Subject: Lighting panelboard for our office and school projects

We fit out offices and schools in North America and want our own surface-mounted, three-phase lighting panelboard: a wall box with a locking door, supplied with its branch breakers. We expect to take 3,000 a year, all one size. The works cost should be about 600 dollars each.

The supply is a four-wire feeder, 208Y/120 V, 60 Hz, 225 A, protected upstream. Faults reach 10 kA. We need 42 branch spaces at the trade's 3/4 in (19.05 mm) pitch. Fit fourteen one-pole breakers of 20 A, one two-pole of 50 A, and three-pole ones of 20, 45, 50, 50 and 70 A; close off the spare spaces. An electrician must be able to change one breaker and leave the others in place. Working a handle should take no more than 25 N a pole.

Conduit comes from above: the feeder in 2 1/2 in (76 mm hole), up to 18 branch runs in 3/4 in EMT (28 mm holes), and a place for a later feeder of up to 3 1/2 in. Feeder wires go up to 250 kcmil copper or 300 kcmil compact aluminium, its earth wire to 2 AWG, and branch wires from 14 to 4 AWG.

The panel hangs in dry indoor corridors and closets at up to 40 °C. Our niches allow 560 mm of width, 1,300 mm of height with conduit fittings, and 170 mm of depth. Two people lift it, so 45 kg is the limit.

The public walks past. With the door shut and locked there must be no screw to see or undo. The door must open at least 95 degrees, and a 50 N push on its free edge must not bend it when it stands open.

UL 67, UL 50 and UL 489 apply.

# The design

**What the brief fixes**

The panel carries 225 A a phase and survives 10 kA, about 17 kA at the first peak. Live parts of different phases need 19 mm of air, and 12.7 mm to earthed metal. The niche, the hidden fasteners and the cost aim decide most of the rest.

**Fitting 42 spaces into the niche**

1. *Two columns of 21.* They take 21 × 19.05 = 400 mm. One column would take 800 mm and stretch the box from 1,118 to about 1,518 mm, past the 1,300 limit.

2. *Three upright copper bars side by side.* Each is 25 × 6 mm, at 45 mm pitch, so 20 mm of air lies between them. Stacked behind each other with the same air, they would need 3 × 6 + 2 × 20 = 58 mm instead of 6, and the panel would be over 200 mm deep. At a tapped hole 120 mm² is left: 225/120 = 1.9 A/mm².

3. *Connectors bring A, B and C in turn to the middle of each row.* A block raises the centre phase; an offset strip brings an outer phase over the middle bar. One moulded cover spans all rows, so no seam leads down to a bar. Its barriers run on between the breakers.

4. *Bars held at both ends.* In a fault two bars repel with 2×10⁻⁷ × 17,000²/0.045 = 1,280 N/m. Over the 426 mm between their screws this bends a bar by 1.28 × 426²/8 = 29,000 N mm, or 47 MPa on 620 mm³. Two ribbed polyester bases hold them 13 mm off the pan.

5. *Phase lugs at the bottom, neutral lug at the top.* That leaves 286 mm to bend the phase wires and 216.5 mm for the neutral. The neutral bars climb in three steps, so wires reach each one over the one before.

**One breaker pole, 31 times**

6. *All ratings share one pole.* Only bimetal, magnet core and braid change. Two- and three-pole breakers are stacks of it, riveted together. Separate two- and three-pole housings would need two more sets of moulds for only six breakers a panel.

7. *A toggle snaps the contacts.* The arm hangs on the handle's crank, and a spring pulls it toward a latched cradle. When the cradle falls, its pin forces the arm open, even if someone holds the handle.

8. *Two ways to trip.* A bimetal answers overload and an armature answers a short circuit; both turn one trip lever. The latch bites 0.65 mm at 20.9 mm radius, so it lets go after 1.8°. The cradle then drives the lever to about 8.5°, which is meant to trip the next pole through a 3 mm square key. With 0.04 mm of clearance at both ends, the key's play takes about 1.8° a joint, or 3.5° to the far pole of three; twist and tolerances come on top.

9. *The arc stays away from the user.* Five steel plates split it, and a duct under the trip unit leads the gas to the load end. The housings are thermoset.

10. *One screw a pole and a clip.* The inner end is screwed to its connector, and the outer end snaps on a rail, so one breaker comes out alone.

**A front with nothing to undo**

11. *The front hangs on hidden clamps.* Screws through the trim would be simpler, but they would show. Four clamps reach 127.5 mm out to the box's flanges and grip behind them, and the shut door bars the way to their screws. These stand 117 mm from the middle; at 121.5 mm their rims would reach 0.75 mm into the line of the door's gap. A rest on the lower flange carries the weight, and two spring catches hold the top until the clamps are shut.

12. *Gooseneck hinges.* With a 6 mm pin 5 mm behind the door and 6.5 mm inside its edge, the door's corner would strike the trim after about 14°. The pin therefore stands behind the trim, 23 mm outside the opening, and a curved leaf reaches round the trim's edge. It stops at 110°.

13. *Flat door and trim, both 2 mm steel.* They need no folded edges, because angles welded behind the opening stop the door and stiffen the trim. This saves bends and keeps the faces flush.

14. *A second shield inside.* A 1.2 mm deadfront covers live parts when the door is open. Snap-in fillers close the 11 spare spaces.

**Making it at 3,000 a year**

- Box body: 1.5 mm galvanised steel, punched and folded from one sheet, which also serves as the frame. The end walls are spot welded in; the top one gets its large knockouts in a press.
- Trim and door: laser cut, coated after welding. Pan and deadfront: turret and brake. At 3,000 a year none of these pays for a large die.
- Outer connectors, terminals, contact arms, hinge leaves, clamps and trim catches: stamped, since they run from 6,000 to 93,000 a year. They keep one thickness and simple bends.
- Phase bars and centre connectors: sawn copper, drilled, tapped and tinned.
- Lugs, neutral and ground bars: sawn aluminium extrusion, tinned.
- Bases, bus cover, handles and trip levers: injection-moulded glass-filled polyester with draft. Pole housings: compression-moulded phenolic.
- Lock housing, pull and bolt: die-cast zinc.
- Bought: screws, nuts, pins, rivets, studs, key cylinder, conduit fittings.

**Putting it together**

1. Clinch the studs into the box, weld in its end walls and fit the ground bar.
2. Build up the pan: sheet, brackets, rails, deadfront supports, bases, bars, neutral riser, cover, connectors, lugs, neutral bars.
3. Lay each pole's parts in its cover, grease latch, pin and pivots, set the latch, close and calibrate. Stack poles with ties and keys, then rivet.
4. Press the breakers on the rails and screw them down.
5. Set the interior on its four studs, then add the deadfront.
6. Weld and coat the front; add lock, clamps and cards. Stand it on its rest, push it in until the catches snap, and turn the clamps shut.

**Check against the brief**

All the tests below hold up the panel's release, that of ganged poles among them. The model that follows has no tighter trip link between those poles; their test decides whether they need one.

- Width 560: met, 508. Height 1,300: met, 1,118 + 41 of fittings = 1,159; the feeder's own connector isn't in the model and has 1,300 − 1,118 = 182 mm. Depth 170: met, 153.7 from wall bosses to key cylinder.
- Mass 45 kg: met. My piece-by-piece estimate is 36.6 kg; weigh the first one.
- 42 spaces and the breaker set: met, 31 poles and 11 fillers.
- Changing one breaker: met, after lifting off front and deadfront.
- 18 EMT runs: met, 20 places of 28 mm at 35 mm pitch, for connectors 33.6 mm wide; the 21st is opened for 1/2 in. Liquid-tight 3/4 in nuts are 39 mm wide and crowd the next places, so the one supplied must come out if all 18 runs are EMT.
- Later feeder: met, with a knockout of up to 3 1/2 in.
- Feeder bending space: met for the phases, with 286 mm, but not assured for the neutral, with 216.5 mm to the wall against 216 required: the holes for studs and bracket bolts allow 0.5 + 2 × 0.3 = 1.1 mm of play. The knockout ring in that wall is sheared outward; inward, it would leave 215.7 mm. The lug's barrel must become 1 mm shorter, since the interior's play can use up the 0.5 mm to spare; then measure the neutral's space on the first panel.
- Wire sizes: met. Feeder conductors of up to 14.6 mm enter 18 mm bores, 2 AWG (7.4 mm) an 8.5 mm one, and 4 AWG (5.9 mm) windows of 6.6 mm and bores of 6.8 mm.
- No screw to undo when locked: met. No screw to see: met. The door's gap is 1.5 mm wide and 2 mm deep, so the most slanting look through it gets to 125.5 − 3.3 × 1.5/2 = 123.0 mm from the middle at the depth of the clamp screws' seats; their rims end at 121.75 mm. Door angle 95°: met, 110°.
- 50 N on the open door: to be tested. Each leaf's two weld seams, 15 mm apart, take 50 × 240/2/15 = 400 N. I estimate about 75 MPa in the door, with a local peak at the pad's corner. Over the leaf's 41 mm height alone it would be 6,000/(41 × 2²/6) = 220 MPa, and DC01 may yield at 140. Work out the peak first; taller leaves would lower it.
- Handle force 25 N a pole: to be tested; estimate 18 N.
- 10 kA, trip times and UL approval: to be tested. The bimetals should trip near 117% of rating before calibration.
- 40 °C: to be tested. 110 W over 1.04 m² of front, sides and ends at 7 W/m²K gives about 15 K of rise.
- 600 dollars: not costed; parts and assembly must be priced before release. The shared pole, flat front and self-framing box serve it.

Trade-offs I accept, except where a change or test is named:
- Contact force falls if a handle is held near dead centre. This stays open: work out the force and heating up to 23° of throw, where the arm snaps open, and move that point if the contacts overheat.
- A handle held ON through a trip springs to the middle only while friction is low, so latch, pin and pivots are greased. Test whether the grease lasts through the endurance run.
- Tripping across ganged poles is unproven. Test it from each pole in turn; if any other stays shut, the keyed link must be made tighter as well as stiffer.
- The front has no top hook, since the door frame fits too closely round the deadfront's ends for hooks that need a lift. Until a clamp is shut, only the two spring catches hold its top; they snap behind the box's upper flange as it is pushed straight in on its rest. The open door pulls there with 4 × 9.8 × 145/1,080 = 5 N, and I estimate that the catches hold 28 N. Try it on the first panel.
- The feeder's 76 mm hole stands open until conduit closes it; it is filled before the feeder can bring power. Every 28 mm knockout leaves the works shut, plugged or fitted, since an open one could stay so under power. The bores of the three fittings, 15 to 21 mm wide, are open until conduit enters them; a fitting that gets no conduit must give way to a plug before power comes.

design.py (build123d, millimetres) builds the pieces and their assembly, and ends with product, the parts list, where each made piece names the folder of its shop programs. Its other words: bodies: what moves as one, the first standing still; joins: how the copies of a body hold; joints: a tree, each at 0 in the pose drawn; stops: copies that meet at the end of a range; followers: pushed along until they touch; springs: their two ends; order: each copy with the way it comes from, and how far; show: about six seconds of the product at work; stands: false if it is held, hung or bolted down; mounted: what a wall, door or bench holds; yearly: how many are made in a year; spec: the ratings, loads, sizes and flows of such a product; tools: tool points with their payload; harnesses: wires and cables with their ends, holds and runs, cut to length. Part 1 of 4:

FILE: design.py
"""Three-phase lighting panelboard: 208Y/120 V, 225 A main lugs, 42 spaces, surface box with a flush door."""

from collections import namedtuple
from math import acos, asin, atan2, copysign, cos, degrees, dist, hypot, radians, sin, sqrt, tan

from build123d import *


Breaker = namedtuple("Breaker", "side row poles amps")
Rating = namedtuple("Rating", "resistivity core strands strand_mm2")
Fitting = namedtuple("Fitting", "thread base_flats base_h neck_d nut_flats nut_from nut_to sleeve_d top")

# ---- Common sizes
LEFT, RIGHT = SIDES = (-1, 1)
DRAFT = 1
CORNER_R, ROOT_R, CAST_R = 1, 0.6, 0.4
FIT, LOOSE_FIT, RUNNING_FIT = 0.1, 0.15, 0.2
CORNER_GAP = 0.5  # between sheet edges that meet
OVERLAP = 1  # by which a feature runs on into the next
M2, M3, M4, M5, M6 = 2, 3, 4, 5, 6
M5_HOLE, M6_HOLE, M8_HOLE = 5.5, 6.6, 8.4
M6_NUT_H, WASHER_T = 5.2, 1.6
SPRING_WASHER_T, CONICAL_WASHER_T = 1.6, 2  # pressed flat
COLLAR_THREAD_L = {M2: 1.4, M4: 2.5, M5: 5}
CLINCH_HOLE, CLINCH_SHANK_L, CLINCH_KNURL = 6.4, 0.9, 0.05
CLINCH_NUT_D, CLINCH_NUT_H = 8.7, 2
PILOT_D, PILOT_DEPTH, CLEAR_D = 3.3, 10.6, 4.5  # for 4.2 tapping screws

# ---- Box. Its front flanges lie in y = 0.
BOX_W, BOX_H, BOX_D = 508, 1118, 146
BOX_T, BOX_FLANGE = 1.5, 19
MID = BOX_H / 2
BACK_Y = BOX_D - BOX_T
END_FLANGE_X = BOX_W / 2 - BOX_FLANGE - CORNER_GAP

# Wall fixings and studs
WALL_HOLE, WALL_HOLE_PITCH = 11, (400, 1000)
WALL_BOSS_D, WALL_BOSS_H = 25, 4
STUD_PITCH = (250, 920)
STUD_D, EARTH_STUD_D, STUD_L = 6, 5, 25
GROUND_X, GROUND_Z = -205, 230

# Knockouts by conduit trade size (UL 50)
KO_1_2, KO_3_4, KO_1_1_2 = 22, 28, 50
KO_2_1_2, KO_3, KO_3_1_2 = 76, 91, 105
KO_STEP = 0.8  # as sheared, without being pressed back flush
KO_PITCH, KO_Y = 35, 78
KO_FIELDS = [(-230, 5), (65, 2)]  # first x, columns
KO_ROWS = [KO_Y + KO_PITCH * k for k in (-1, 0, 1)]
KO_COLUMNS = [x + KO_PITCH * k for x, columns in KO_FIELDS for k in range(columns)]
FEEDER_X, SPARE_FEEDER_X = -13, 184
SMALL_FITTING_AT, LARGE_FITTING_AT, EMT_FITTING_AT = [(KO_COLUMNS[k], KO_ROWS[2]) for k in (0, 1, 5)]
KO_PLUG_AT = (KO_COLUMNS[5], KO_Y)

# Conduit fittings, with straight pipe threads NPS 1/2 and 3/4
NPS_1_2, NPS_3_4 = 21.3, 26.7
NPS_PITCH, NPS_LENGTH = 1.8, 11
FITTING_WALL, SLEEVE_WALL, LOCKNUT_H = 3, 2, 3.5
SMALL_FITTING = Fitting(NPS_1_2, base_flats=27, base_h=6, neck_d=24, nut_flats=29, nut_from=10, nut_to=23, sleeve_d=22, top=41)
LARGE_FITTING = Fitting(NPS_3_4, base_flats=37, base_h=6, neck_d=33, nut_flats=39, nut_from=7.5, nut_to=23, sleeve_d=29, top=41)
EMT_FLATS, EMT_NECK_D = 30, 26
EMT_BASE_H, EMT_NUT_FROM, EMT_TOP = 5, 17, 32
EMT_BORE, EMT_BORE_DEPTH = 23.6, 24
EMT_PROFILE = [(16, 0), (16, 3), (EMT_NECK_D / 2, EMT_BASE_H), (EMT_NECK_D / 2, EMT_NUT_FROM), (14, EMT_NUT_FROM), (16.8, 23), (16.8, 27), (15, 30.5), (12.5, EMT_TOP)]
KO_PLUG_D, KO_PLUG_H, KO_PLUG_T = 31, 2, 0.6
KO_PLUG_LEG, KO_PLUG_BARB, KO_PLUG_SLIT = 5, 0.4, 8

# ---- Front
TRIM_T = 2
OPENING_W, OPENING_H, OPENING_R = 254, 890, 7
DOOR_GAP, DOOR_SWING = 1.5, 110
NAMEPLATE_W, NAMEPLATE_H, NAMEPLATE_T = 82, 28, 1.5
NAMEPLATE_BEVEL, NAMEPLATE_Z = 1, 1021

# Door frame
RABBET_T, RABBET_LAP = 1.2, 15
RABBET_X, RABBET_DEPTH = 102, 36
END_RABBET_Z, END_RABBET_DEPTH, END_RABBET_R = 437, 48, 3
END_RABBET_L = 2 * (RABBET_X - CORNER_GAP)

# Trim rest
REST_W, REST_H = 60, 22
REST_DEPTH, REST_T = 14, 2

# Trim catches; their corners are measured from the trim's back and the upper flange's edge
CATCH_X, CATCH_W, CATCH_T, CATCH_R = 150, 16, 0.6, 1
CATCH_CORNERS = [(CATCH_T / 2, -24), (CATCH_T / 2, -9), (20, -9), (20, -2), (3.5, 1.5), (1, -1)]

# Hinges
HINGE_PIN_D, HINGE_PIN_L = 6, 70
TRIM_LEAF_T, TRIM_LEAF_W, TRIM_LEAF_RAMP = 3, 30, 4
KNUCKLE_CURL, KNUCKLE_PLAY, KNUCKLE_END_PLAY = 285, 0.2, 0.5
HINGE_X, HINGE_Y, GOOSENECK_R = 150, 6.6, 27
DOOR_LEAF_T, DOOR_LEAF_H = 3, 41
DOOR_LEAF_X, HINGE_Z = 108, 346
LEAF_WELD = 2  # the fillet's leg
HINGE_NOTCH_X, HINGE_NOTCH_H = DOOR_LEAF_X - LEAF_WELD - CORNER_GAP, DOOR_LEAF_H + 2
GUARD_W, GUARD_H, GUARD_DEPTH = 15.5, 50, 28
GUARD_Y = DOOR_LEAF_T + CORNER_GAP

# Trim clamps: their screws, dimples and tails
CLAMP_X, CLAMP_Y, CLAMP_Z = 117, 14, 408  # so far in, the screws can't be seen through the door's gap
DIMPLE_D, DIMPLE_H, DIMPLE_HOLE = 10.5, 3.3, 5.3
CLAMP_T, CLAMP_TAIL, CLAMP_TAIL_W = 4, 25, 8
# Their arms, slots and springs
CLAMP_HUB_D, CLAMP_TOE_W, CLAMP_SWING = 24, 12, 30
CLAMP_REACH = (BOX_W - BOX_FLANGE) / 2 - CLAMP_X
CLAMP_SLOT_W = 7
CLAMP_SLOT_L = round((CLAMP_X - RABBET_X) * tan(radians(CLAMP_SWING)) + CLAMP_TAIL_W / 2 * (1 + 1 / cos(radians(CLAMP_SWING))), 1)
CLAMP_SPRING_D, CLAMP_SPRING_WIRE, CLAMP_SPRING_FREE = 11.2, 1.4, 15.5
CLAMP_SPRING_L = CLAMP_Y - DIMPLE_H - RABBET_T
SPACER_D, SPACER_L = 8, 9  # the screw draws the clamp 0.5 further, onto its spacer; the toe then presses with about 50 N

# Directory
CARD_W, CARD_H, CARD_T = 120, 172, 0.5
CARD_X, CARD_PITCH = 20, 187
CARDS_Z = [-CARD_PITCH / 2, CARD_PITCH / 2]
GUIDE_L, GUIDE_T = 158, 0.6
GUIDE_FOOT, GUIDE_LIP, GUIDE_RISE = 9, 6, 1.2
CARD_STOP_W, CARD_STOP_H, CARD_STOP_R = 28, 11, 2

# ---- Lock: X to the right, Y up, Z out of the door's back face toward the user
LOCK_X, LOCK_W, LOCK_H = -83, 22, 52
LOCK_PLAY, LOCK_PRESS = 0.2, 0.03
PULL_GAP, PULL_T, PULL_SWING = 1, 2.5, 20

# Key cylinder
CYLINDER_Y, PLUG_D = 12, 9
CYLINDER_HEAD_D, CYLINDER_HEAD_H, CYLINDER_BEVEL = 15, 1.2, 0.7
KEYWAY_L, KEYWAY_W, KEYWAY_DEPTH = 7, 1.8, 7
CYLINDER_D, CYLINDER_DEPTH = 12, 9
CYLINDER_CORE_D, PLUG_THREAD_L = 10.6, 4

# Housing
HOUSING_WALL, HOUSING_DEPTH = 2, 16.5
HOUSING_TOP, HOUSING_BOTTOM = 24, -40
HOUSING_PAD_D, HOUSING_PAD_H = 12, 0.5
HOUSING_FLOOR = HOUSING_WALL - HOUSING_DEPTH
LOCK_SCREWS_Y, EAR_D, EAR_BORE = (-47, 31), 12.5, 8.2
PULL_STOP_L, PULL_STOP_W = 6, 3

# Tapped weld studs ISO 13918 IT M4
BUSH_D, BUSH_L, BUSH_THREAD_L = 6, 10, 6
BUSH_FLANGE_D, BUSH_FLANGE_T = 7.5, 0.8

# The pull's pivot, the ball end of its peg, and the key's cam
PIVOT_Y, PIVOT_Z = -5, -4
LOCK_PIN_D, PIVOT_PLAY = 3, 0.1
PIVOT_SPAN, PIVOT_LUG_L, PIVOT_LUG_W = LOCK_W - 3 * LOCK_PLAY, 7.5, 5.5
PEG_Y, PEG_Z, PEG_D = -22, -6.5, 4
CAM_W, CAM_T, CAM_REACH = 6, 2, 10
CAM_HUB_D, CAM_SQUARE, CAM_NOTCH_L = 11, 4.5, 12

# Bolt
BOLT_Y, BOLT_W, BOLT_TIP = -33.5, 12, -22.3
BOLT_Z = HOUSING_FLOOR + LOCK_PLAY
NOSE_T, NOSE_BEVEL, NOSE_CROWN = 7.6, 5, 0.6
# Its wing, spring and keeper
BOLT_STROKE, BOLT_LAND = 5.5, 0.7
WING_T, WING_END, RAMP_ANGLE = 7, -16, 42
BOLT_SPRING_D, BOLT_SPRING_WIRE, BOLT_SPRING_FREE = 7, 0.5, 32
BOLT_SPRING_Z = BOLT_Z + HOUSING_WALL + BOLT_SPRING_D / 2 + LOCK_PLAY
BOLT_SPRING_L = LOCK_W + (BOLT_SPRING_Z - BOLT_SPRING_D / 2) * tan(radians(DRAFT))
KEEPER_W, KEEPER_H, KEEPER_PLAY = 18, 15, 0.6
KEEPER_Y = -BOLT_Z - NOSE_T - KEEPER_PLAY

# ---- Interior
PITCH, ROWS, PHASES = 19.05, 21, 3

# Pan and its brackets
BRACKET_T, BRACKET_W = 1.5, 280
BRACKET_MARGIN, BRACKET_FLANGE = 14, 16
BRACKET_BOLT_X, BRACKET_BOLT_Z, STUD_HOLE = 55, 424, 7
PAN_W, PAN_L, PAN_T = 172, 874, 1.2
PAN_FLANGE, PAN_SCREW_UP, PAN_CORNER_GAP = 20, 11, 2

# Breaker rails and deadfront supports
RAIL_T, RAIL_L = 1.2, 402
RAIL_BEAD_D, RAIL_CURL, RAIL_SCREW_PITCH = 4.8, 270, 180
RAIL_X = PAN_W / 2 - PAN_T - RAIL_BEAD_D / 2
SUPPORT_T, SUPPORT_W = 1.5, 40
SUPPORT_TAB, SUPPORT_SCREW_PITCH = 20, 22

# Sheet insulation
INSULATOR_W, INSULATOR_L, INSULATOR_T = 162, 650, 0.8
INSULATOR_Z, INSULATOR_R = 35, 3
BARRIER_L, BARRIER_H, BARRIER_T = 76, 45, 1.5

# Phase bars
BAR_W, BAR_T, BAR_PITCH = 25, 6, 45
BAR_UP, BAR_DOWN, BAR_STANDOFF = 219, 262, 13

# Branch connectors
CONNECTOR_W, CONNECTOR_T, CONNECTOR_H = 12.5, 3, 12
CENTRE_CONNECTOR_W = 12
CONNECTOR_PAD, LINE_SCREW_X = 13.5, 8
CONNECTOR_HEEL_X, CONNECTOR_KNEE_X, CONNECTOR_TOE_X = 53, 34, -15
CAP_BORE_D, CAP_BORE_DEPTH = 9, 7
OFFSET_SLOPE = 60

# Layers, from the box's back forward
BRACKET_Y = BACK_Y - M6_NUT_H
PAN_Y = BRACKET_Y - BRACKET_T
PAN_FLOOR_Y = PAN_Y - PAN_T
BASE_Y = PAN_FLOOR_Y - INSULATOR_T
BAR_BACK_Y = PAN_FLOOR_Y - BAR_STANDOFF
BAR_FACE_Y = BAR_BACK_Y - BAR_T
BREAKER_Y = BAR_FACE_Y - CONNECTOR_H

# Insulating bases
BASE_W, BASE_L, BASE_H = 160, 64, BAR_STANDOFF - INSULATOR_T
BASE_WALL, BASE_R, BASE_Z = 2.5, 4, 235
BASE_SCREW_X, BAR_SCREW_Z = 74, 213
BASE_RIB_H, BASE_RIB_T, BASE_RIB_GAP, BASE_WEB_H = 8, 2, 4, 5
SCREW_BOSS_D, BOLT_BOSS_D, BOSS_FLARE = 9.5, 19, 1
HEAD_POCKET_FLATS, HEAD_POCKET_DEPTH = 13.4, 5.5
RELIEF_PITCH, RELIEF_W, RELIEF_L, RELIEF_DEPTH = 25, 8, 14, 0.6

# Bus cover
BUS_COVER_T, BUS_COVER_L = 2, 404
BUS_RIB_T, BUS_BARRIER_H = 1.7, 27
BUS_WING_X, BUS_WING_H = 42, 24.5  # the barriers run on between the breakers; the way over them is 20 through air and 32 along the surface
BUS_WINDOW_X, BUS_WINDOW_L, BUS_WINDOW_PLAY = 42.5, 24, 0.8

# Main lugs for 6 AWG to 300 kcmil
LUG_TANG_L, LUG_TANG_T = 24, 8
LUG_BARREL_L, LUG_H = 24, 37
LUG_BORE, LUG_BORE_DEPTH, LUG_FLOOR = 18, 22, 3
LUG_SCREW_D, LUG_SCREW_Y, LUG_SCREW_PROUD = 16, (LUG_TANG_L + LUG_BARREL_L) / 2, 4
LUG_TOE_Y, LUG_TOE_H = BAR_DOWN - BASE_Z + CORNER_GAP, 3

# Neutral. Its lug has 216 of bending space (NEC 312.6: 250 kcmil copper or 300 compact aluminium), and its steps stand 15 clear of the bars' ends
NEUTRAL_Z = 305
RISER_W, RISER_T = 38, 4
RISER_FIRST, RISER_RISE, RISER_TREAD = -28, 13, 32
RISER_TOP, RISER_BOTTOM = BAR_DOWN - BASE_Z, -100
RISER_SCREWS = [(side * 12, -16.5) for side in SIDES]
NEUTRAL_STEPS = [(RISER_FIRST - RISER_TREAD * k, RISER_RISE * k) for k in range(3)]
NEUTRAL_BASE_W, NEUTRAL_BASE_L = 86, 75
NEUTRAL_BASE_SCREWS = [(side * 36, 0) for side in SIDES]
COLLAR_RELIEF_D = 10

# Neutral and ground bars for 14 to 4 AWG; a larger way at each end of the ground bar takes the feeder's earth, to 2 AWG
NEUTRAL_WAYS, GROUND_WAYS = 14, 22
STRIP_W, STRIP_H = 10, 15
STRIP_PITCH, STRIP_FIXING = 8, 10
STRIP_FIRST = {NEUTRAL_WAYS: 18, GROUND_WAYS: 19}  # from a bar's middle to its first way
STRIP_BORE, STRIP_BORE_Z, STRIP_SCREW_PROUD = 6.8, 5.5, 2
EARTH_BORE, EARTH_BORE_Z, EARTH_SCREW_PROUD = 8.5, 6.3, 4
EARTH_WAY_X, GROUND_BAR_L = 109, 232
NEUTRAL_BAR_L = 2 * STRIP_FIRST[NEUTRAL_WAYS] + (NEUTRAL_WAYS - 2) * STRIP_PITCH + STRIP_W

# ---- Breakers: 20 with 31 poles, each by its column and top row
BREAKERS = [
    *[Breaker(LEFT, row, poles=1, amps=20) for row in range(3, 13)],
    Breaker(LEFT, 13, poles=3, amps=50),
    Breaker(LEFT, 16, poles=3, amps=70),
    Breaker(RIGHT, 1, poles=3, amps=20),
    Breaker(RIGHT, 4, poles=2, amps=50),
    Breaker(RIGHT, 8, poles=3, amps=45),
    *[Breaker(RIGHT, row, poles=1, amps=20) for row in (11, 12, 15, 16)],
    Breaker(RIGHT, 17, poles=3, amps=50),
]
# By rating: the bimetal's resistivity in micro-ohm m, which trips it near 117% with the heat that braid, terminal and wire lead away; the magnet core; the braid
RATINGS = {
    20: Rating(resistivity=0.58, core=250, strands=2, strand_mm2=1.5),
    45: Rating(resistivity=0.166, core=500, strands=3, strand_mm2=2.5),
    50: Rating(resistivity=0.133, core=500, strands=3, strand_mm2=2.5),
    70: Rating(resistivity=0.1, core=700, strands=3, strand_mm2=4),
}
CORE_GAPS = {250: 0, 500: 0.6, 700: 1.2}  # by the amps at which a core picks up

# ---- Breaker pole: X outward from the panel's middle, Y up from its base, Z across from its parting
POLE_W, CASE_WALL = 18.9, 2
LINE_END, LOAD_END, SHOULDER = 13.5, 92.5, 60
CASE_OUTLINE = [(LINE_END, 0), (LOAD_END, 0), (LOAD_END, 42), (84, SHOULDER), (LINE_END, SHOULDER)]
FACE_W, FACE_TOP = 14.6, 64
FACE_OUTLINE = [(15, 59), (71.5, 59), (71.5, 62), (53, FACE_TOP), (24, FACE_TOP), (15, 62.5)]
WINDOW_X, WINDOW_L, WINDOW_W = 48.5, 4.4, 6
WINDOW_FLANGE, WINDOW_FLANGE_T = 0.8, 1.5

# The case's inside, its rivets in their spigots, and the shafts through it
ROOM_Z, ROOM_END, SIDE_PLAY = POLE_W / 2 - CASE_WALL, 74.5, 0.3
SEAT_PLAY, LUG_SEAT_PLAY = 0.15, 0.2  # a side, left after the draft at a part's edge: sheet, extrusion
CASE_RIVETS = [(18.5, 18.5), (18.5, 55.5), (66, 12), (75, 56)]
CASE_BOSS_D, RIVET_D, RIVET_RECESS = 7.6, 2.5, 1.7
SPIGOT_D, SPIGOT_L, REBATE_DEPTH = 5.1, 3.5, 1.1
JOURNAL_D, JOURNAL_CORE_D, JOURNAL_END, JOURNAL_PLAY = 6.5, 3, POLE_W / 2 - SIDE_PLAY, 0.2
TIE_KEY, TIE_KEY_L, TIE_KEY_PLAY = 3, 16, 0.04

# Corners of the rebates in the case's sides. With them, neighbouring poles' terminals stand at least 3/4 in apart through air and 1 1/4 in over the surface (UL 489)
LINE_REBATE, LOAD_REBATE = (22, 17.5), (85.5, 13.5)

# Handle
HANDLE_AT, HANDLE_THROW, TRIPPED_THROW = (34, 55), 50, 21
HANDLE_W, DRUM_R = 9.5, 10.5
GRIP_T, GRIP_R, GRIP_WAIST = 6, 20, 3.8
TIE_PIN_D, TIE_PIN_L, TIE_PIN_R = 2, 18, 17.6
# Its drum's ends and coring, and the two legs with the arm's pins and the toes that reset the cradle
DRUM_ANGLES = (40, 190)
HANDLE_WEB, HANDLE_POCKET_R, HANDLE_POCKET_W, HANDLE_POCKET_ARC = 2.4, 6.5, 4, 80
CRANK_R, CRANK_ANGLE, CRANK_PIN_D, CRANK_BOSS_D = 12, -75, 2.6, 4.2
CRANK_FLATS, CRANK_FLATS_ANGLE = 1.9, -57  # turned so far, the arm's eyes slip over the pins
FORK_W, FORK_GAP = 10.8, 7.2
TOE_R, TOE_W = 19.5, 3

# Contact arm
ARM_T, ARM_R, ARM_W = 1.5, 1.2, 14.1
ARM_WEB_Y, ARM_WEB_TOP, TONGUE_Y, TONGUE_W = 15.4, 19.4, 11, 6.4
ARM_EYE_W = 4
CHEEK_W, CHEEK_RIM, HEEL_X, KNEE_AT = 4.5, 1.7, 34, (39, 29)
HORN_X, HORN_Y, HORN_W, HORN_RAMP = 26.2, 38.1, 4.2, (2.2, 0.5)
BRAID_TAB_L, BRAID_TAB_ANGLE = 10, -27
ARM_SWING, ARM_STOP_LEAN, ARM_STOP_T = 14, 10, 2.6

# Main spring, between the points on which its hooks bear; they are half German loops (EN 13906-2)
MAIN_SPRING_D, MAIN_SPRING_WIRE, MAIN_SPRING_FREE = 6.8, 1.1, 19.9
ARM_HOOK_Y, CRADLE_HOOK_AT = 19.5, (32.8, 45.5)
HOOK_HOLE, HOOK_EYE_D = 1.5, 4.3

# Cradle; radii and angles are about its pivot
CRADLE_AT, CRADLE_T, CRADLE_LEG_W, CRADLE_TOP = (21.7, 25), 1.5, 5.2, 50.1
CRADLE_SWING, CRADLE_HELD, CRADLE_OVERTRAVEL = 22, 19, 5.5  # degrees: on its stop, with the handle held ON, lifted past the latch
CRADLE_PIN_D, CRADLE_PIN_L = 2, 10
RESET_PIN_AT, RESET_PIN_D, RESET_PIN_L, RESET_PIN_PRESS = (25.5, 39.5), 2.5, 14, 0.03
CRADLE_TIP_R, CRADLE_TIP_W, CRADLE_TIP_ANGLE = 35.2, 2.6, 19
CRADLE_CAM_R, CRADLE_CAM_ANGLES = 32.8, (22, 35, 43)
SPUR_RADII, SPUR_ANGLE = (23, 26.5), 41

# Trip lever
TRIP_AT, TRIP_SHAFT_D, TRIP_HUB_D, TRIP_PLATE_T = (59, 16), 6, 8, 2
TRIP_PLATE_Z = SIDE_PLAY + TRIP_PLATE_T - ROOM_Z
LATCH_BITE, LATCH_W, LATCH_H, LATCH_RELIEF, LATCH_SLOPE = 0.65, 3, 3.5, 0.2, 2.5
UNLATCHED, PULLED_IN, FLAGGED, TRIP_SWING = 2.5, 3.5, 8.5, 9.5  # degrees: turned by the bimetal, by the armature, cammed on by the cradle, at its stop
FLAG, FLAG_Z = (51.2, 54.8, 56, 57), 1
PADDLE, PADDLE_Z = (49.3, 21.5, 53.3, 23.5), 2
STEP_W, STEP_Y, STEP_Z = 2.6, (49.7, 52.6), 1.2
TRIP_NECK_X, TRIP_TOE_R, TRIP_TOE_UP = 61, 0.8, 1.8

# Trip spring
TRIP_SPRING_X, TRIP_SPRING_SEAT, TRIP_SPRING_CUP = 51.2, 11, (54.5, 16)
TRIP_SPRING_D, TRIP_SPRING_WIRE, TRIP_SPRING_FREE = 3.5, 0.3, 14.5
TRIP_SPRING_L = PADDLE[1] - TRIP_SPRING_SEAT

# Contacts and terminals
CONTACT_AT = (27, 13)
CONTACT_W, CONTACT_T, CONTACT_CROWN, CONTACT_LIFT = 5, 1.5, 0.25, 1
TERMINAL_T, LINE_TERMINAL_W, LOAD_TERMINAL_W = 2, 10, 8
LINE_TIP_X, LINE_BACK_X, LINE_HOLE = 2, CONTACT_AT[0] - CONTACT_T - TERMINAL_T, 5.8
LINE_EAR_Y, LINE_EAR_W, LINE_TOP = 9, 13, 16
BOX_LUG_X, BOX_LUG_Y = 82.5, 22.5
BOX_LUG_L, BOX_LUG_W, BOX_LUG_H = 10, 12, 18
BOX_LUG_FLOOR, BOX_LUG_WINDOW, BOX_LUG_THROAT, BOX_LUG_LIP = 2, (6.6, 10), 4.6, 0.4
LOAD_SCREW_D, LOAD_SCREW_PROUD, SCREW_WELL = 6, 2, 7
WIRE_ENTRY_W, WIRE_ENTRY_Y = 8.4, 25  # the insulation of 4 AWG goes in up to the lug

# Arc chute and its duct
ARC_PLATES_X, ARC_PLATE_Y = [28 + 3 * k for k in range(5)], 9
ARC_PLATE_T, ARC_PLATE_W, ARC_PLATE_H = 0.8, 13, 8
ARC_NOTCH_Y, ARC_NOTCH_W, ARC_NOTCH_R = 8.3, 7.8, 1.5
CHUTE_TO, CHUTE_TOP, CHUTE_W = 44, ARC_PLATE_Y + ARC_PLATE_H / 2, 11
ARC_PLATE_SHOULDER = 1.5
DUCT_FROM, DUCT_ROOF, VENT_X, VENT_Y = 46.6, 8.5, (77.2, 76.6), (9.7, 12.4)

# Thermal trip, the screw that anchors it and the one that calibrates it
STRAP_X, STRAP_PAD_TOP = 71.5, 22.4
BIMETAL_X, BIMETAL_W, BIMETAL_T, BIMETAL_GAP = 69.2, 8, 0.8, 0.6
TRIP_FOOT_Y, BIMETAL_ROOT, BIMETAL_TOP, BIMETAL_SWING = 11, 15, 54.5, 3.3
ANCHOR_L, ANCHOR_Y, ANCHOR_WASHER_T, ANCHOR_WELL = 8, 17, 0.6, 6.5
ADJUSTER_Y, ADJUSTER_Z = 51.3, -1.5
ADJUSTER_L, ADJUSTER_OUT, ADJUSTER_WELL = 4, 1.3, 1.6

# Magnetic trip
CORE_T, CORE_R, CORE_COAT = 2.5, 1.25, 0.05
CORE_W, CORE_DEPTH, CORE_NOTCH_DEPTH = 14, 7.7, 2.5
CORE_SEAT_L, CORE_SEAT_H, CORE_SEAT_WALL = 10, 2.5, 1.7
CORE_FROM, CORE_TO = 32.5, 48.5
CORE_Y = (CORE_FROM + CORE_TO) / 2
ARMATURE_AT, ARMATURE_T, ARMATURE_REST_Y, ARMATURE_SWING = (73.25, 29.3), 1.5, 46, 3.5
ARMATURE_EAR_W, ARMATURE_NECK_W, ARMATURE_BOSS_D = 2, 10, 5.2
FINGER_Y, FINGER_L, FINGER_W, FINGER_ANGLE = 49.6, 4.8, 2.4, 40

# Rail clip
CLIP_T, CLIP_W = 0.5, 10
CLIP_R, CLIP_PRELOAD = 2, 2
CLIP_CORNERS = [(-3.9, -8), (-1.8, -5.2), (-4.6, 5), (4.6, 5), (2.45, -4.4), (4.2, -7.5)]
HOOD_OUTLINE = [(75.2, 0), (76.5, 0), (76.5, 5.1), (78.4, 7), (88.2, 7), (88.2, 0), (LOAD_END, 0), (LOAD_END, 8.3), (77.8, 8.3), (75.2, 5.7)]

# Braid, led in a slack loop from the bimetal's free end to the arm's tab: points in the pole's plane, how far across it, and its free length
BRAID_FROM, BRAID_Z, BRAID_L = (BIMETAL_X, 52.3), 4.2, 37
BRAID_VIA = [(61, 51), (59, 46.5), (59.5, 40), (58.5, 35), (55, 33), (52, 34.5)]

# ---- Deadfront
DEADFRONT_T, DEADFRONT_W, DEADFRONT_L = 1.2, 172, 871
DEADFRONT_Y = BREAKER_Y - SHOULDER - SIDE_PLAY
DEADFRONT_FACE_Y = DEADFRONT_Y - DEADFRONT_T
DEADFRONT_SCREW_X, DEADFRONT_SCREW_Z = 77, 386
LIP_X, LIP_Y, LIP_TOP = 101, 24, 405
LIP_HOLE, LIP_HOLE_X, LIP_HOLE_Z = 4.5, 95, 393
SPACE_X, SPACE_L, SPACE_W = 43.25, 57.5, 15.5

# Fillers
FILLER_T, FILLER_LAP, FILLER_LEG, FILLER_RIB_T = 1.5, 1.5, 11, 1
FILLER_ARM_T, FILLER_ARM_GAP = 1.2, 1
FILLER_BARB, FILLER_LAND = 0.5, 0.6
FILLER_PLAY, FILLER_CATCH_PLAY = 0.2, 0.3  # with room for the deadfront's coat

# Rating plate
RATING_W, RATING_H, RATING_T = 125, 27, 0.5
RATING_Z, RATING_RIVET_PITCH, RATING_HOLE = -225, 116, 2.7

ABOVE = (Align.CENTER, Align.CENTER, Align.MIN)
BELOW = (Align.CENTER, Align.CENTER, Align.MAX)


# ---- Plane geometry and sections
def polar(radius, angle, about=(0, 0)):
    return about[0] + radius * cos(radians(angle)), about[1] + radius * sin(radians(angle))


def turned(point, angle, about=(0, 0)):
    """A point of a frame that stands at about and is turned by angle."""
    return polar(point[1], angle + 90, polar(point[0], angle, about))


def bearing(a, b):
    return degrees(atan2(b[1] - a[1], b[0] - a[0]))


def span(x0, y0, x1, y1):
    return [(x0, y0), (x1, y0), (x1, y1), (x0, y1)]


def folds(corners, t, r):
    """A strip's path along the corners of its middle line: start, heading, and moves, each a flat's length or a bend's (angle, inner radius)."""
    headings = [bearing(a, b) for a, b in zip(corners, corners[1:])]
    angles = [(b - a + 180) % 360 - 180 for a, b in zip(headings, headings[1:])]
    setbacks = [0, *((r + t / 2) * tan(radians(abs(angle) / 2)) for angle in angles), 0]
    moves = []
    for k, (a, b) in enumerate(zip(corners, corners[1:])):
        moves += [dist(a, b) - setbacks[k] - setbacks[k + 1], *((angle, r) for angle in angles[k:k + 1])]
    return corners[0], headings[0], moves


def strip(path, t):
    """The section of sheet t thick that is bent along a path."""
    at, heading, moves = path

    def edges(point, way):
        return [polar(t / 2, way + 90 * side, point) for side in SIDES]

    with BuildSketch() as section:
        with BuildLine():
            Line(*edges(at, heading))
            for move in moves:
                if isinstance(move, tuple):
                    angle, radius, inward = move[0], move[1] + t / 2, copysign(90, move[0])
                    centre = polar(radius, heading + inward, at)
                    ways = [heading, heading + angle / 2, heading + angle]
                    for points in zip(*(edges(polar(radius, way - inward, centre), way) for way in ways)):
                        ThreePointArc(*points)
                    at, heading = polar(radius, ways[2] - inward, centre), ways[2]
                else:
                    end = polar(move, heading, at)
                    for points in zip(edges(at, heading), edges(end, heading)):
                        Line(*points)
                    at = end
            Line(*edges(at, heading))
        make_face()
    face = section.face()
    return face if face.normal_at().Z > 0 else -face


def drafted(sketch, amount, angle=DRAFT):
    """A sketch extruded up or down Z, narrowing as it goes."""
    root = Plane(sketch.faces()[0].center(), z_dir=(0, 0, amount))
    prisms = [Solid.extrude(face, (0, 0, amount)) for face in sketch.faces()]
    return [prism.draft(prism.faces() - prism.faces().filter_by(Plane.XY), root, angle) for prism in prisms]


def cored(d, depth):
    """A moulded hole down from its mouth; d holds at half its depth."""
    taper = depth / 2 * tan(radians(DRAFT / 2))
    Cone(d / 2 - taper, d / 2 + taper, depth, align=BELOW, mode=Mode.SUBTRACT)


def collar(t, d):
    """A tapped hole whose rim is extruded down from sheet t thick, to lengthen the thread."""
    Cylinder((d + t) / 2, COLLAR_THREAD_L[d], align=BELOW)
    Hole(d / 2, COLLAR_THREAD_L[d])


def corners_of(sketch):
    """The vertices at which a sketch's edges meet at an angle."""
    def way(edge, vertex):
        return edge % (0 if (edge @ 0 - Vector(vertex)).length < 1e-4 else 1)

    ways = {vertex: [way(edge, vertex) for edge in sketch.edges() if vertex in edge.vertices()] for vertex in sketch.vertices()}
    return ShapeList(vertex for vertex, pair in ways.items() if len(pair) == 2 and pair[0].cross(pair[1]).length > 0.02)


def roots_of(builder, z):
    """The inside corners along which walls, ribs and bosses stand on a face at height z."""
    def inside(edge):
        at = edge @ 0.5
        first, *_, last = [face.normal_at(at) for face in faces if edge in face.edges()] * 2
        return (first - last).length > 0.5 and solid.is_inside(at + (first - last) * 0.05)

    solid, faces = builder.solid(), builder.faces()
    return builder.edges().filter_by_position(Axis.Z, z - 1e-4, z + 1e-4).filter_by(inside)


def row_z(row):
    """Height of a row of spaces above the panel's middle; row 1 is the top one."""
    return ((ROWS + 1) / 2 - row) * PITCH


def strip_ways(ways):
    return [side * (STRIP_FIRST[ways] + STRIP_PITCH * k) for side in SIDES for k in range(ways // 2)]


# ---- Box
def box_path():
    x, front, back, lip = (BOX_W - BOX_T) / 2, BOX_T / 2, BOX_D - BOX_T / 2, BOX_W / 2 - BOX_FLANGE
    return folds([(-lip, front), (-x, front), (-x, back), (x, back), (x, front), (lip, front)], BOX_T, BOX_T)


def make_box_body():
    """Back, sides and front flanges; four bosses hold it off the wall."""
    inside = Plane((0, BACK_Y, 0), x_dir=(-1, 0, 0), z_dir=(0, 1, 0))
    with BuildPart() as body:
        extrude(strip(box_path(), BOX_T), BOX_H / 2, both=True)
        for lift, mode in ((BOX_T, Mode.ADD), (0, Mode.SUBTRACT)):
            with Locations(inside.offset(lift)), GridLocations(*WALL_HOLE_PITCH, 2, 2):
                Cone(WALL_BOSS_D / 2 + WALL_BOSS_H, WALL_BOSS_D / 2, WALL_BOSS_H, align=ABOVE, mode=mode)
        with BuildSketch(Plane.XZ.offset(-BACK_Y)):
            with GridLocations(*WALL_HOLE_PITCH, 2, 2):
                Circle(WALL_HOLE / 2)
            with GridLocations(*STUD_PITCH, 2, 2):
                Circle(STUD_D / 2)
            with Locations((GROUND_X, GROUND_Z - MID)), GridLocations(0, 2 * STRIP_FIXING, 1, 2):
                Circle(EARTH_STUD_D / 2)
        extrude(amount=-BOX_T - WALL_BOSS_H, mode=Mode.SUBTRACT)
    return body.part


def make_bottom_wall():
    """A blank end wall: a tray whose flanges are spot welded inside the back and sides"""
    half, bend, z = BOX_W / 2 - BOX_T, 2 * BOX_T, -BOX_T / 2
    x, front, back = half - BOX_T / 2, BOX_T / 2, BACK_Y - BOX_T / 2
    with BuildPart() as wall:
        with BuildSketch(Plane.XZ.offset(-bend)):
            add(strip(folds([(-x, -BOX_FLANGE), (-x, z), (x, z), (x, -BOX_FLANGE)], BOX_T, BOX_T), BOX_T))
        extrude(amount=2 * bend - BACK_Y)
        for y, reach in ((front, END_FLANGE_X), (back, half - bend)):
            with BuildSketch(Plane.YZ):
                add(strip(folds([(y, -BOX_FLANGE), (y, z), (BACK_Y / 2, z)], BOX_T, BOX_T), BOX_T))
            extrude(amount=reach, both=True)
    return wall.part


TOP_HOLES = {SMALL_FITTING_AT: KO_1_2, LARGE_FITTING_AT: KO_3_4, EMT_FITTING_AT: KO_3_4, KO_PLUG_AT: KO_3_4}
OPEN_KNOCKOUTS = [*TOP_HOLES.items(), ((FEEDER_X, KO_Y), KO_2_1_2)]
SHUT_KNOCKOUTS = [*[((x, y), [KO_3_4]) for x in KO_COLUMNS for y in KO_ROWS if (x, y) not in TOP_HOLES],
                  ((FEEDER_X, KO_Y), [KO_3]), ((SPARE_FEEDER_X, KO_Y), [KO_3_1_2, KO_2_1_2, KO_1_1_2])]


def make_top_wall():
    """The end wall with knockouts, of which five have been opened. The others are sheared half through and stay shut; rings inside each other step in and out by turns.
    The feeder's ring steps outward, clear of the neutral's bending space."""
    with BuildPart() as wall:
        add(make_bottom_wall())
        for (x, y), rings in SHUT_KNOCKOUTS:
            step = KO_STEP if x == FEEDER_X else -KO_STEP
            for k, d in enumerate(rings):
                with Locations((x, y, 0 if k % 2 else step)):
                    Cylinder(d / 2, 4 * BOX_T, mode=Mode.SUBTRACT)
                    Cylinder(d / 2, BOX_T, align=BELOW)
        for at, d in OPEN_KNOCKOUTS:
            with Locations(at):
                Hole(d / 2)
    return wall.part


def terminal_strip(ways, length):
    """A bar with a cross bore and an M5 screw for each wire, and two fixing holes in its middle."""
    places = strip_ways(ways)
    with BuildPart() as bar:
        Box(length, STRIP_W, STRIP_H, align=ABOVE)
        with BuildSketch(Plane.XZ), Locations(*[(x, STRIP_BORE_Z) for x in places]):
            Circle(STRIP_BORE / 2)
        extrude(amount=STRIP_W, both=True, mode=Mode.SUBTRACT)
        with Locations(*[(x, 0, STRIP_H) for x in places]):
            Hole(M5 / 2, STRIP_H - STRIP_BORE_Z)
        with GridLocations(2 * STRIP_FIXING, 0, 2, 1):
            Hole(M5_HOLE / 2)
    return bar.part


def make_ground_bar():
    with BuildPart() as bar:
        add(terminal_strip(GROUND_WAYS, GROUND_BAR_L))
        with Locations(Plane.XZ), Locations((0, EARTH_BORE_Z)), GridLocations(2 * EARTH_WAY_X, 0, 2, 1):
            Hole(EARTH_BORE / 2)
        with Locations((0, 0, STRIP_H)), GridLocations(2 * EARTH_WAY_X, 0, 2, 1):
            Hole(M6 / 2, STRIP_H - EARTH_BORE_Z)
    return bar.part


# ---- Front
def make_trim():
    with BuildPart() as trim:
        with BuildSketch():
            RectangleRounded(BOX_W, BOX_H, CORNER_R)
            RectangleRounded(OPENING_W, OPENING_H, OPENING_R, mode=Mode.SUBTRACT)
        extrude(amount=TRIM_T)
    return trim.part


def make_door():
    with BuildPart() as door:
        with BuildSketch():
            RectangleRounded(OPENING_W - 2 * DOOR_GAP, OPENING_H - 2 * DOOR_GAP, OPENING_R - DOOR_GAP)
            with Locations((LOCK_X, 0)):
                RectangleRounded(LOCK_W, LOCK_H, CORNER_R, mode=Mode.SUBTRACT)
        extrude(amount=TRIM_T)
    return door.part


def make_nameplate():
    with BuildPart() as plate:
        Box(NAMEPLATE_W, NAMEPLATE_H, NAMEPLATE_T, align=ABOVE)
        chamfer(plate.edges().group_by(Axis.Z)[-1], NAMEPLATE_BEVEL)
    return plate.part


def side_rabbet_path(side):
    x, y = side * (RABBET_X + RABBET_T / 2), RABBET_T / 2
    return folds([(side * (OPENING_W / 2 + RABBET_LAP), y), (x, y), (x, RABBET_DEPTH)], RABBET_T, RABBET_T)


def clamp_slots(side):
    """The y and z of an upright's two slots."""
    return [(CLAMP_Y + CLAMP_SLOT_W / 2, end * CLAMP_Z - side * (CLAMP_SLOT_L - CLAMP_TAIL_W) / 2) for end in SIDES]


def side_rabbet(side):
    """An upright of the door frame: dimples for the clamp screws, and slots that bear and stop the clamps' tails."""
    face = Plane((side * CLAMP_X, 0, 0), x_dir=(-1, 0, 0), z_dir=(0, 1, 0))
    with BuildPart() as rabbet:
        extrude(strip(side_rabbet_path(side), RABBET_T), OPENING_H / 2 + RABBET_LAP, both=True)
        for lift, mode in ((RABBET_T, Mode.ADD), (0, Mode.SUBTRACT)):
            with Locations(face.offset(lift)), GridLocations(0, 2 * CLAMP_Z, 1, 2):
                Cone(DIMPLE_D / 2 + DIMPLE_H, DIMPLE_D / 2, DIMPLE_H, align=ABOVE, mode=mode)
        with Locations(face), GridLocations(0, 2 * CLAMP_Z, 1, 2):
            Hole(DIMPLE_HOLE / 2)
        with BuildSketch(Plane.YZ.offset(side * RABBET_X)):
            with Locations(*clamp_slots(side)):
                Rectangle(CLAMP_SLOT_W, CLAMP_SLOT_L)
        extrude(amount=side * RABBET_T, mode=Mode.SUBTRACT)
    return rabbet.part


def make_lock_rabbet():
    with BuildPart() as rabbet:
        add(side_rabbet(-1))
        with BuildSketch(Plane.YZ.offset(-RABBET_X)), Locations((KEEPER_Y, BOLT_Y)):  # the bolt's keeper
            Rectangle(KEEPER_W, KEEPER_H, align=(Align.MIN, Align.CENTER))
        extrude(amount=-RABBET_T, mode=Mode.SUBTRACT)
    return rabbet.part


def make_hinge_rabbet():
    with BuildPart() as rabbet:
        add(side_rabbet(1))
        with BuildSketch(Plane.XZ), Locations(*[(HINGE_NOTCH_X, end * HINGE_Z) for end in SIDES]):
            Rectangle(OPENING_W / 2 + RABBET_LAP - HINGE_NOTCH_X, HINGE_NOTCH_H, align=(Align.MIN, Align.CENTER))
        extrude(amount=-RABBET_T, mode=Mode.SUBTRACT)
    return rabbet.part


def angle_path(depth, height, t, r):
    return folds([(t / 2, height), (t / 2, t / 2), (depth, t / 2)], t, r)


def end_rabbet_path():
    return angle_path(END_RABBET_DEPTH, OPENING_H / 2 + RABBET_LAP - END_RABBET_Z, RABBET_T, END_RABBET_R)


def make_end_rabbet():
    """Head and sill of the door frame; the deep leg closes the deadfront's end."""
    with BuildPart() as rabbet:
        with BuildSketch(Plane.YZ):
            add(strip(end_rabbet_path(), RABBET_T))
        extrude(amount=END_RABBET_L / 2, both=True)
    return rabbet.part


def hinge_guard_path():
    return angle_path(GUARD_DEPTH, GUARD_W, RABBET_T, RABBET_T)


def make_hinge_guard():
    with BuildPart() as guard:
        with BuildSketch(Plane.YZ):
            add(strip(hinge_guard_path(), RABBET_T))
        extrude(amount=GUARD_H / 2, both=True)
    return guard.part


def trim_rest_path():
    return angle_path(REST_DEPTH, REST_H, REST_T, REST_T)


def make_trim_rest():
    """Carries the front on the box's lower flange."""
    with BuildPart() as rest:
        with BuildSketch(Plane.YZ):
            add(strip(trim_rest_path(), REST_T))
        extrude(amount=REST_W / 2, both=True)
    return rest.part


def trim_catch_path():
    return folds(CATCH_CORNERS, CATCH_T, CATCH_R)


def make_trim_catch():
    """Snaps behind the box's upper flange and holds the front until a clamp is shut; a pull of about 14 N frees it.
    It is of stainless strip, which takes spot welds."""
    with BuildPart() as catch:
        with BuildSketch(Plane.YZ):
            add(strip(trim_catch_path(), CATCH_T))
        extrude(amount=CATCH_W / 2, both=True)
    return catch.part


def door_leaf_path():
    """Pad, gooseneck about the pin, spoke and knuckle. The spoke's elbow meets the trim's edge at full swing."""
    t, bore = DOOR_LEAF_T, (HINGE_PIN_D + KNUCKLE_PLAY) / 2
    corner, edge = 1.5 * t, (OPENING_W / 2 - HINGE_X, -HINGE_Y)
    reach, elbow = hypot(*edge), GOOSENECK_R - corner
    entry = degrees(asin((HINGE_Y - 2 * t) / (GOOSENECK_R + corner)))
    veer = degrees(asin((bore - t) / elbow))
    spoke = bearing((0, 0), edge) % 360 + degrees(acos((reach**2 + elbow**2 - t**2) / (2 * reach * elbow))) - DOOR_SWING
    pad = HINGE_X - DOOR_LEAF_X - (GOOSENECK_R + corner) * cos(radians(entry))
    moves = [pad, (90 + entry, t), (spoke - 180 - entry, GOOSENECK_R - t / 2), (veer - 90, t), elbow * cos(radians(veer)), (-KNUCKLE_CURL, bore)]
    return (DOOR_LEAF_X - HINGE_X, t / 2 - HINGE_Y), 0, moves


def make_door_leaf():
    """Its pad is too narrow for spots: it is TIG welded to the door over its whole height, by a fillet at the toe and a seam in the flare of the heel.
    The seams stand 15 apart, and take a push of 60 N on the open door as a couple of 480 N."""
    with BuildPart() as leaf:
        extrude(strip(door_leaf_path(), DOOR_LEAF_T), DOOR_LEAF_H / 2, both=True)
    return leaf.part


def trim_leaf_path():
    """Pad, ramp and knuckle. The ramp lifts the pin so that the door leaf's knuckle clears the trim."""
    bore = HINGE_PIN_D / 2
    slope = degrees(asin((HINGE_Y - TRIM_LEAF_T - bore) / TRIM_LEAF_RAMP))
    moves = [TRIM_LEAF_W - TRIM_LEAF_RAMP * cos(radians(slope)), (-slope, bore), TRIM_LEAF_RAMP, (slope - KNUCKLE_CURL, bore)]
    return (TRIM_LEAF_W, TRIM_LEAF_T / 2 - HINGE_Y), 180, moves


def make_trim_leaf():
    """The fixed half of a hinge, with a knuckle above and one below the door leaf's."""
    with BuildPart() as leaf:
        extrude(strip(trim_leaf_path(), TRIM_LEAF_T), HINGE_PIN_L / 2, both=True)
        Box(3 * HINGE_Y, 3 * HINGE_Y, DOOR_LEAF_H + 2 * KNUCKLE_END_PLAY, mode=Mode.SUBTRACT)
    return leaf.part


def trim_clamp_path():
    return folds([(0, -CLAMP_T / 2), (-CLAMP_REACH, -CLAMP_T / 2), (-CLAMP_REACH, CLAMP_Y - BOX_T)], CLAMP_T, CLAMP_T)


def make_trim_clamp():
    """Its screw swings the toe behind the box's bare flange, then levers it tight about the tail, which shows how the clamp stands.
    The arm's weight gives 43 N mm; its locknut drags with 200 N mm or more, and the spring's friction holds it where it is left."""
    with BuildPart() as clamp:
        with BuildSketch() as arm:
            neck, hub = 3 * CLAMP_T - CLAMP_REACH, CLAMP_HUB_D / 2
            Polygon((0, -hub), (0, hub), (neck, CLAMP_TOE_W / 2), (neck, -CLAMP_TOE_W / 2), align=None)
            Circle(hub)
            SlotCenterPoint((CLAMP_TAIL / 2, 0), (CLAMP_TAIL, 0), CLAMP_TAIL_W)
            fillet(corners_of(arm).sort_by(Axis.X)[-2:], CLAMP_T)
        extrude(amount=-CLAMP_T)
        with BuildSketch(Plane.XZ):
            add(strip(trim_clamp_path(), CLAMP_T))
        extrude(amount=CLAMP_TOE_W / 2, both=True)
        Hole(CLINCH_HOLE / 2)
    return clamp.part


def card_guide_path():
    y = GUIDE_T / 2
    return folds([(-GUIDE_FOOT - GUIDE_RISE, y), (-GUIDE_RISE, y), (0, y + GUIDE_RISE), (GUIDE_LIP, y + GUIDE_RISE)], GUIDE_T, GUIDE_T)

def make_card_guide():
    with BuildPart() as guide:
        extrude(strip(card_guide_path(), GUIDE_T), GUIDE_L / 2, both=True)
    return guide.part


def make_card_stop():
    with BuildPart() as stop:
        with BuildSketch():
            RectangleRounded(CARD_STOP_W, CARD_STOP_H, CARD_STOP_R)
        extrude(amount=GUIDE_RISE)
    return stop.part


def make_directory_card():
    with BuildPart() as card:
        Box(CARD_W, CARD_H, CARD_T, align=ABOVE)
    return card.part


def make_card_cover():
    return make_directory_card()


# ---- Lock. Pressing the pull's lower end tips its top out, and its peg cams the bolt back. The key turns a cam behind a ledge of the housing.
def cam_notch():
    """Open to the back: its ledge bars the turned cam, and its upper side stops it."""
    end = CYLINDER_Y + CAM_W / 2
    with BuildSketch(Plane.XY.offset(-CYLINDER_DEPTH)) as ledge:
        Polygon(span(LOCK_W / 2 - HOUSING_WALL, end - CAM_NOTCH_L, LOCK_W, end), align=None)
    return drafted(ledge.sketch, -HOUSING_DEPTH, -DRAFT)[0]


def housing_hollows():
    """The room for pull and bolt, and a bore over each of the door's bushes."""
    with BuildPart() as room:
        with BuildSketch(mode=Mode.PRIVATE) as mouth:
            Polygon(span(-LOCK_W / 2, HOUSING_BOTTOM, LOCK_W / 2, HOUSING_TOP), align=None)
            fillet(mouth.vertices(), CORNER_R)
        add(drafted(mouth.sketch, HOUSING_FLOOR))
        fillet(room.edges().group_by(Axis.Z)[0], CAST_R)
        add(cam_notch(), mode=Mode.SUBTRACT)
        with BuildSketch(Plane.XY.offset(HOUSING_FLOOR), mode=Mode.PRIVATE) as guide, Locations((-LOCK_W / 2, BOLT_Y)):
            Rectangle(4 * HOUSING_WALL, BOLT_W + LOCK_PLAY)
        add(drafted(guide.sketch, -HOUSING_FLOOR, -DRAFT))
        with BuildSketch(mode=Mode.PRIVATE) as bores, Locations(*[(0, y) for y in LOCK_SCREWS_Y]):
            Circle(EAR_BORE / 2)
        add(drafted(bores.sketch, -BUSH_L, 2 * DRAFT))
    return room.part


def housing_casting():
    x = LOCK_W / 2 + HOUSING_WALL
    stop_y, stop_z = turned((PULL_GAP - LOCK_H / 2 - PIVOT_Y, -PIVOT_Z), PULL_SWING, (PIVOT_Y, PIVOT_Z))
    with BuildPart() as housing:
        with BuildSketch(mode=Mode.PRIVATE) as shell:
            Polygon(span(-x, HOUSING_BOTTOM - HOUSING_WALL, x, HOUSING_TOP + HOUSING_WALL), align=None)
            fillet(shell.vertices(), HOUSING_WALL)
        add(drafted(shell.sketch, -HOUSING_DEPTH))
        fillet(housing.edges().group_by(Axis.Z)[0], CORNER_R)
        with BuildSketch(Plane.XY.offset(-HOUSING_DEPTH), mode=Mode.PRIVATE) as pad, Locations((0, CYLINDER_Y)):
            Circle(HOUSING_PAD_D / 2)
        add(drafted(pad.sketch, -HOUSING_PAD_H, 10 * DRAFT))
        with BuildSketch(mode=Mode.PRIVATE) as ears:
            SlotCenterPoint((0, sum(LOCK_SCREWS_Y) / 2), (0, LOCK_SCREWS_Y[1]), EAR_D)
        add(drafted(ears.sketch, -BUSH_L - HOUSING_WALL))
        fillet(roots_of(housing, -BUSH_L - HOUSING_WALL), CAST_R)
        add(housing_hollows(), mode=Mode.SUBTRACT)
        add(cam_notch(), mode=Mode.SUBTRACT)
        with BuildSketch(Plane.XY.offset(HOUSING_FLOOR), mode=Mode.PRIVATE) as rib, Locations((-LOCK_W / 2 - OVERLAP, stop_y)):  # stops the pull
            RectangleRounded(PULL_STOP_L, PULL_STOP_W, ROOT_R, align=(Align.MIN, Align.CENTER))
        add(drafted(rib.sketch, stop_z - HOUSING_FLOOR))
        with BuildSketch(Plane.XY.offset(-BUSH_L), mode=Mode.PRIVATE) as holes, Locations(*[(0, y) for y in LOCK_SCREWS_Y]):
            Circle(CLEAR_D / 2)
        add(drafted(holes.sketch, -HOUSING_WALL, -5 * DRAFT), mode=Mode.SUBTRACT)
    return housing.part


def make_lock_housing():
    with BuildPart() as housing:
        add(housing_casting())
        with Locations(Plane.YZ), Locations((PIVOT_Y, PIVOT_Z)):
            Hole((LOCK_PIN_D - LOCK_PRESS) / 2)
    return housing.part


def pull_casting():
    with BuildPart() as pull:
        with BuildSketch():
            RectangleRounded(LOCK_W - 2 * PULL_GAP, LOCK_H - 2 * PULL_GAP, CORNER_R)
        extrude(amount=PULL_T, taper=DRAFT)
        fillet(pull.edges().group_by(Axis.Z)[-1], CAST_R)
        with BuildSketch(mode=Mode.PRIVATE) as barrel, Locations((0, CYLINDER_Y)):
            Circle(CYLINDER_D / 2 + HOUSING_WALL)
        add(drafted(barrel.sketch, -CYLINDER_DEPTH))
        fillet(pull.edges().filter_by_position(Axis.Z, 0, 0).filter_by(GeomType.CIRCLE).sort_by(SortBy.RADIUS)[-1], ROOT_R)
        with BuildSketch(mode=Mode.PRIVATE) as lugs, Locations((0, PIVOT_Y)), GridLocations(PIVOT_SPAN - PIVOT_LUG_L, 0, 2, 1):
            RectangleRounded(PIVOT_LUG_L, PIVOT_LUG_W, CORNER_R)
        add(drafted(lugs.sketch, PIVOT_Z - PIVOT_LUG_W / 2))
        with BuildSketch(mode=Mode.PRIVATE) as peg, Locations((0, PEG_Y)):
            Circle(PEG_D / 2 - (PEG_Z - PEG_D) * tan(radians(DRAFT)))
        add(drafted(peg.sketch, PEG_Z - PEG_D / 2))
        fillet(pull.edges().filter_by_position(Axis.Y, PEG_Y - PEG_D, PEG_Y + PEG_D).sort_by(Axis.Z)[0], PEG_D / 2)
        with BuildSketch(mode=Mode.PRIVATE) as bore, Locations((0, CYLINDER_Y)):
            Circle(CYLINDER_CORE_D / 2)
        for depth in (PULL_T, -CYLINDER_DEPTH):
            add(drafted(bore.sketch, depth, -2 * DRAFT), mode=Mode.SUBTRACT)
    return pull.part


def make_lock_pull():
    with BuildPart() as pull:
        add(pull_casting())
        with Locations((0, CYLINDER_Y)):
            Hole((CYLINDER_D - LOCK_PRESS) / 2)
        with Locations(Plane.YZ), Locations((PIVOT_Y, PIVOT_Z)):
            Hole((LOCK_PIN_D + PIVOT_PLAY) / 2)
    return pull.part


def make_lock_cam():
    with BuildPart() as cam:
        with BuildSketch() as outline:
            Circle(CAM_HUB_D / 2)
            SlotCenterPoint((0, -CAM_REACH / 2), (0, -CAM_REACH), CAM_W)
            fillet(corners_of(outline), CAM_T)
            Rectangle(CAM_SQUARE + FIT, CAM_SQUARE + FIT, mode=Mode.SUBTRACT)
        extrude(amount=-CAM_T)
    return cam.part


def slam_face():
    """What the bolt's nose lacks of a square end, seen from below: its crowned bevel rides over the rabbet as the door shuts."""
    foot, land = (BOLT_TIP + NOSE_BEVEL, 0), (BOLT_TIP, NOSE_T - BOLT_LAND)
    with BuildSketch(Plane.XZ) as bevel:
        with BuildLine():
            SagittaArc(foot, land, NOSE_CROWN)
            Polyline(land, (BOLT_TIP - NOSE_BEVEL, land[1]), (BOLT_TIP - 2 * NOSE_BEVEL, 0), foot)
        make_face()
    return bevel.sketch
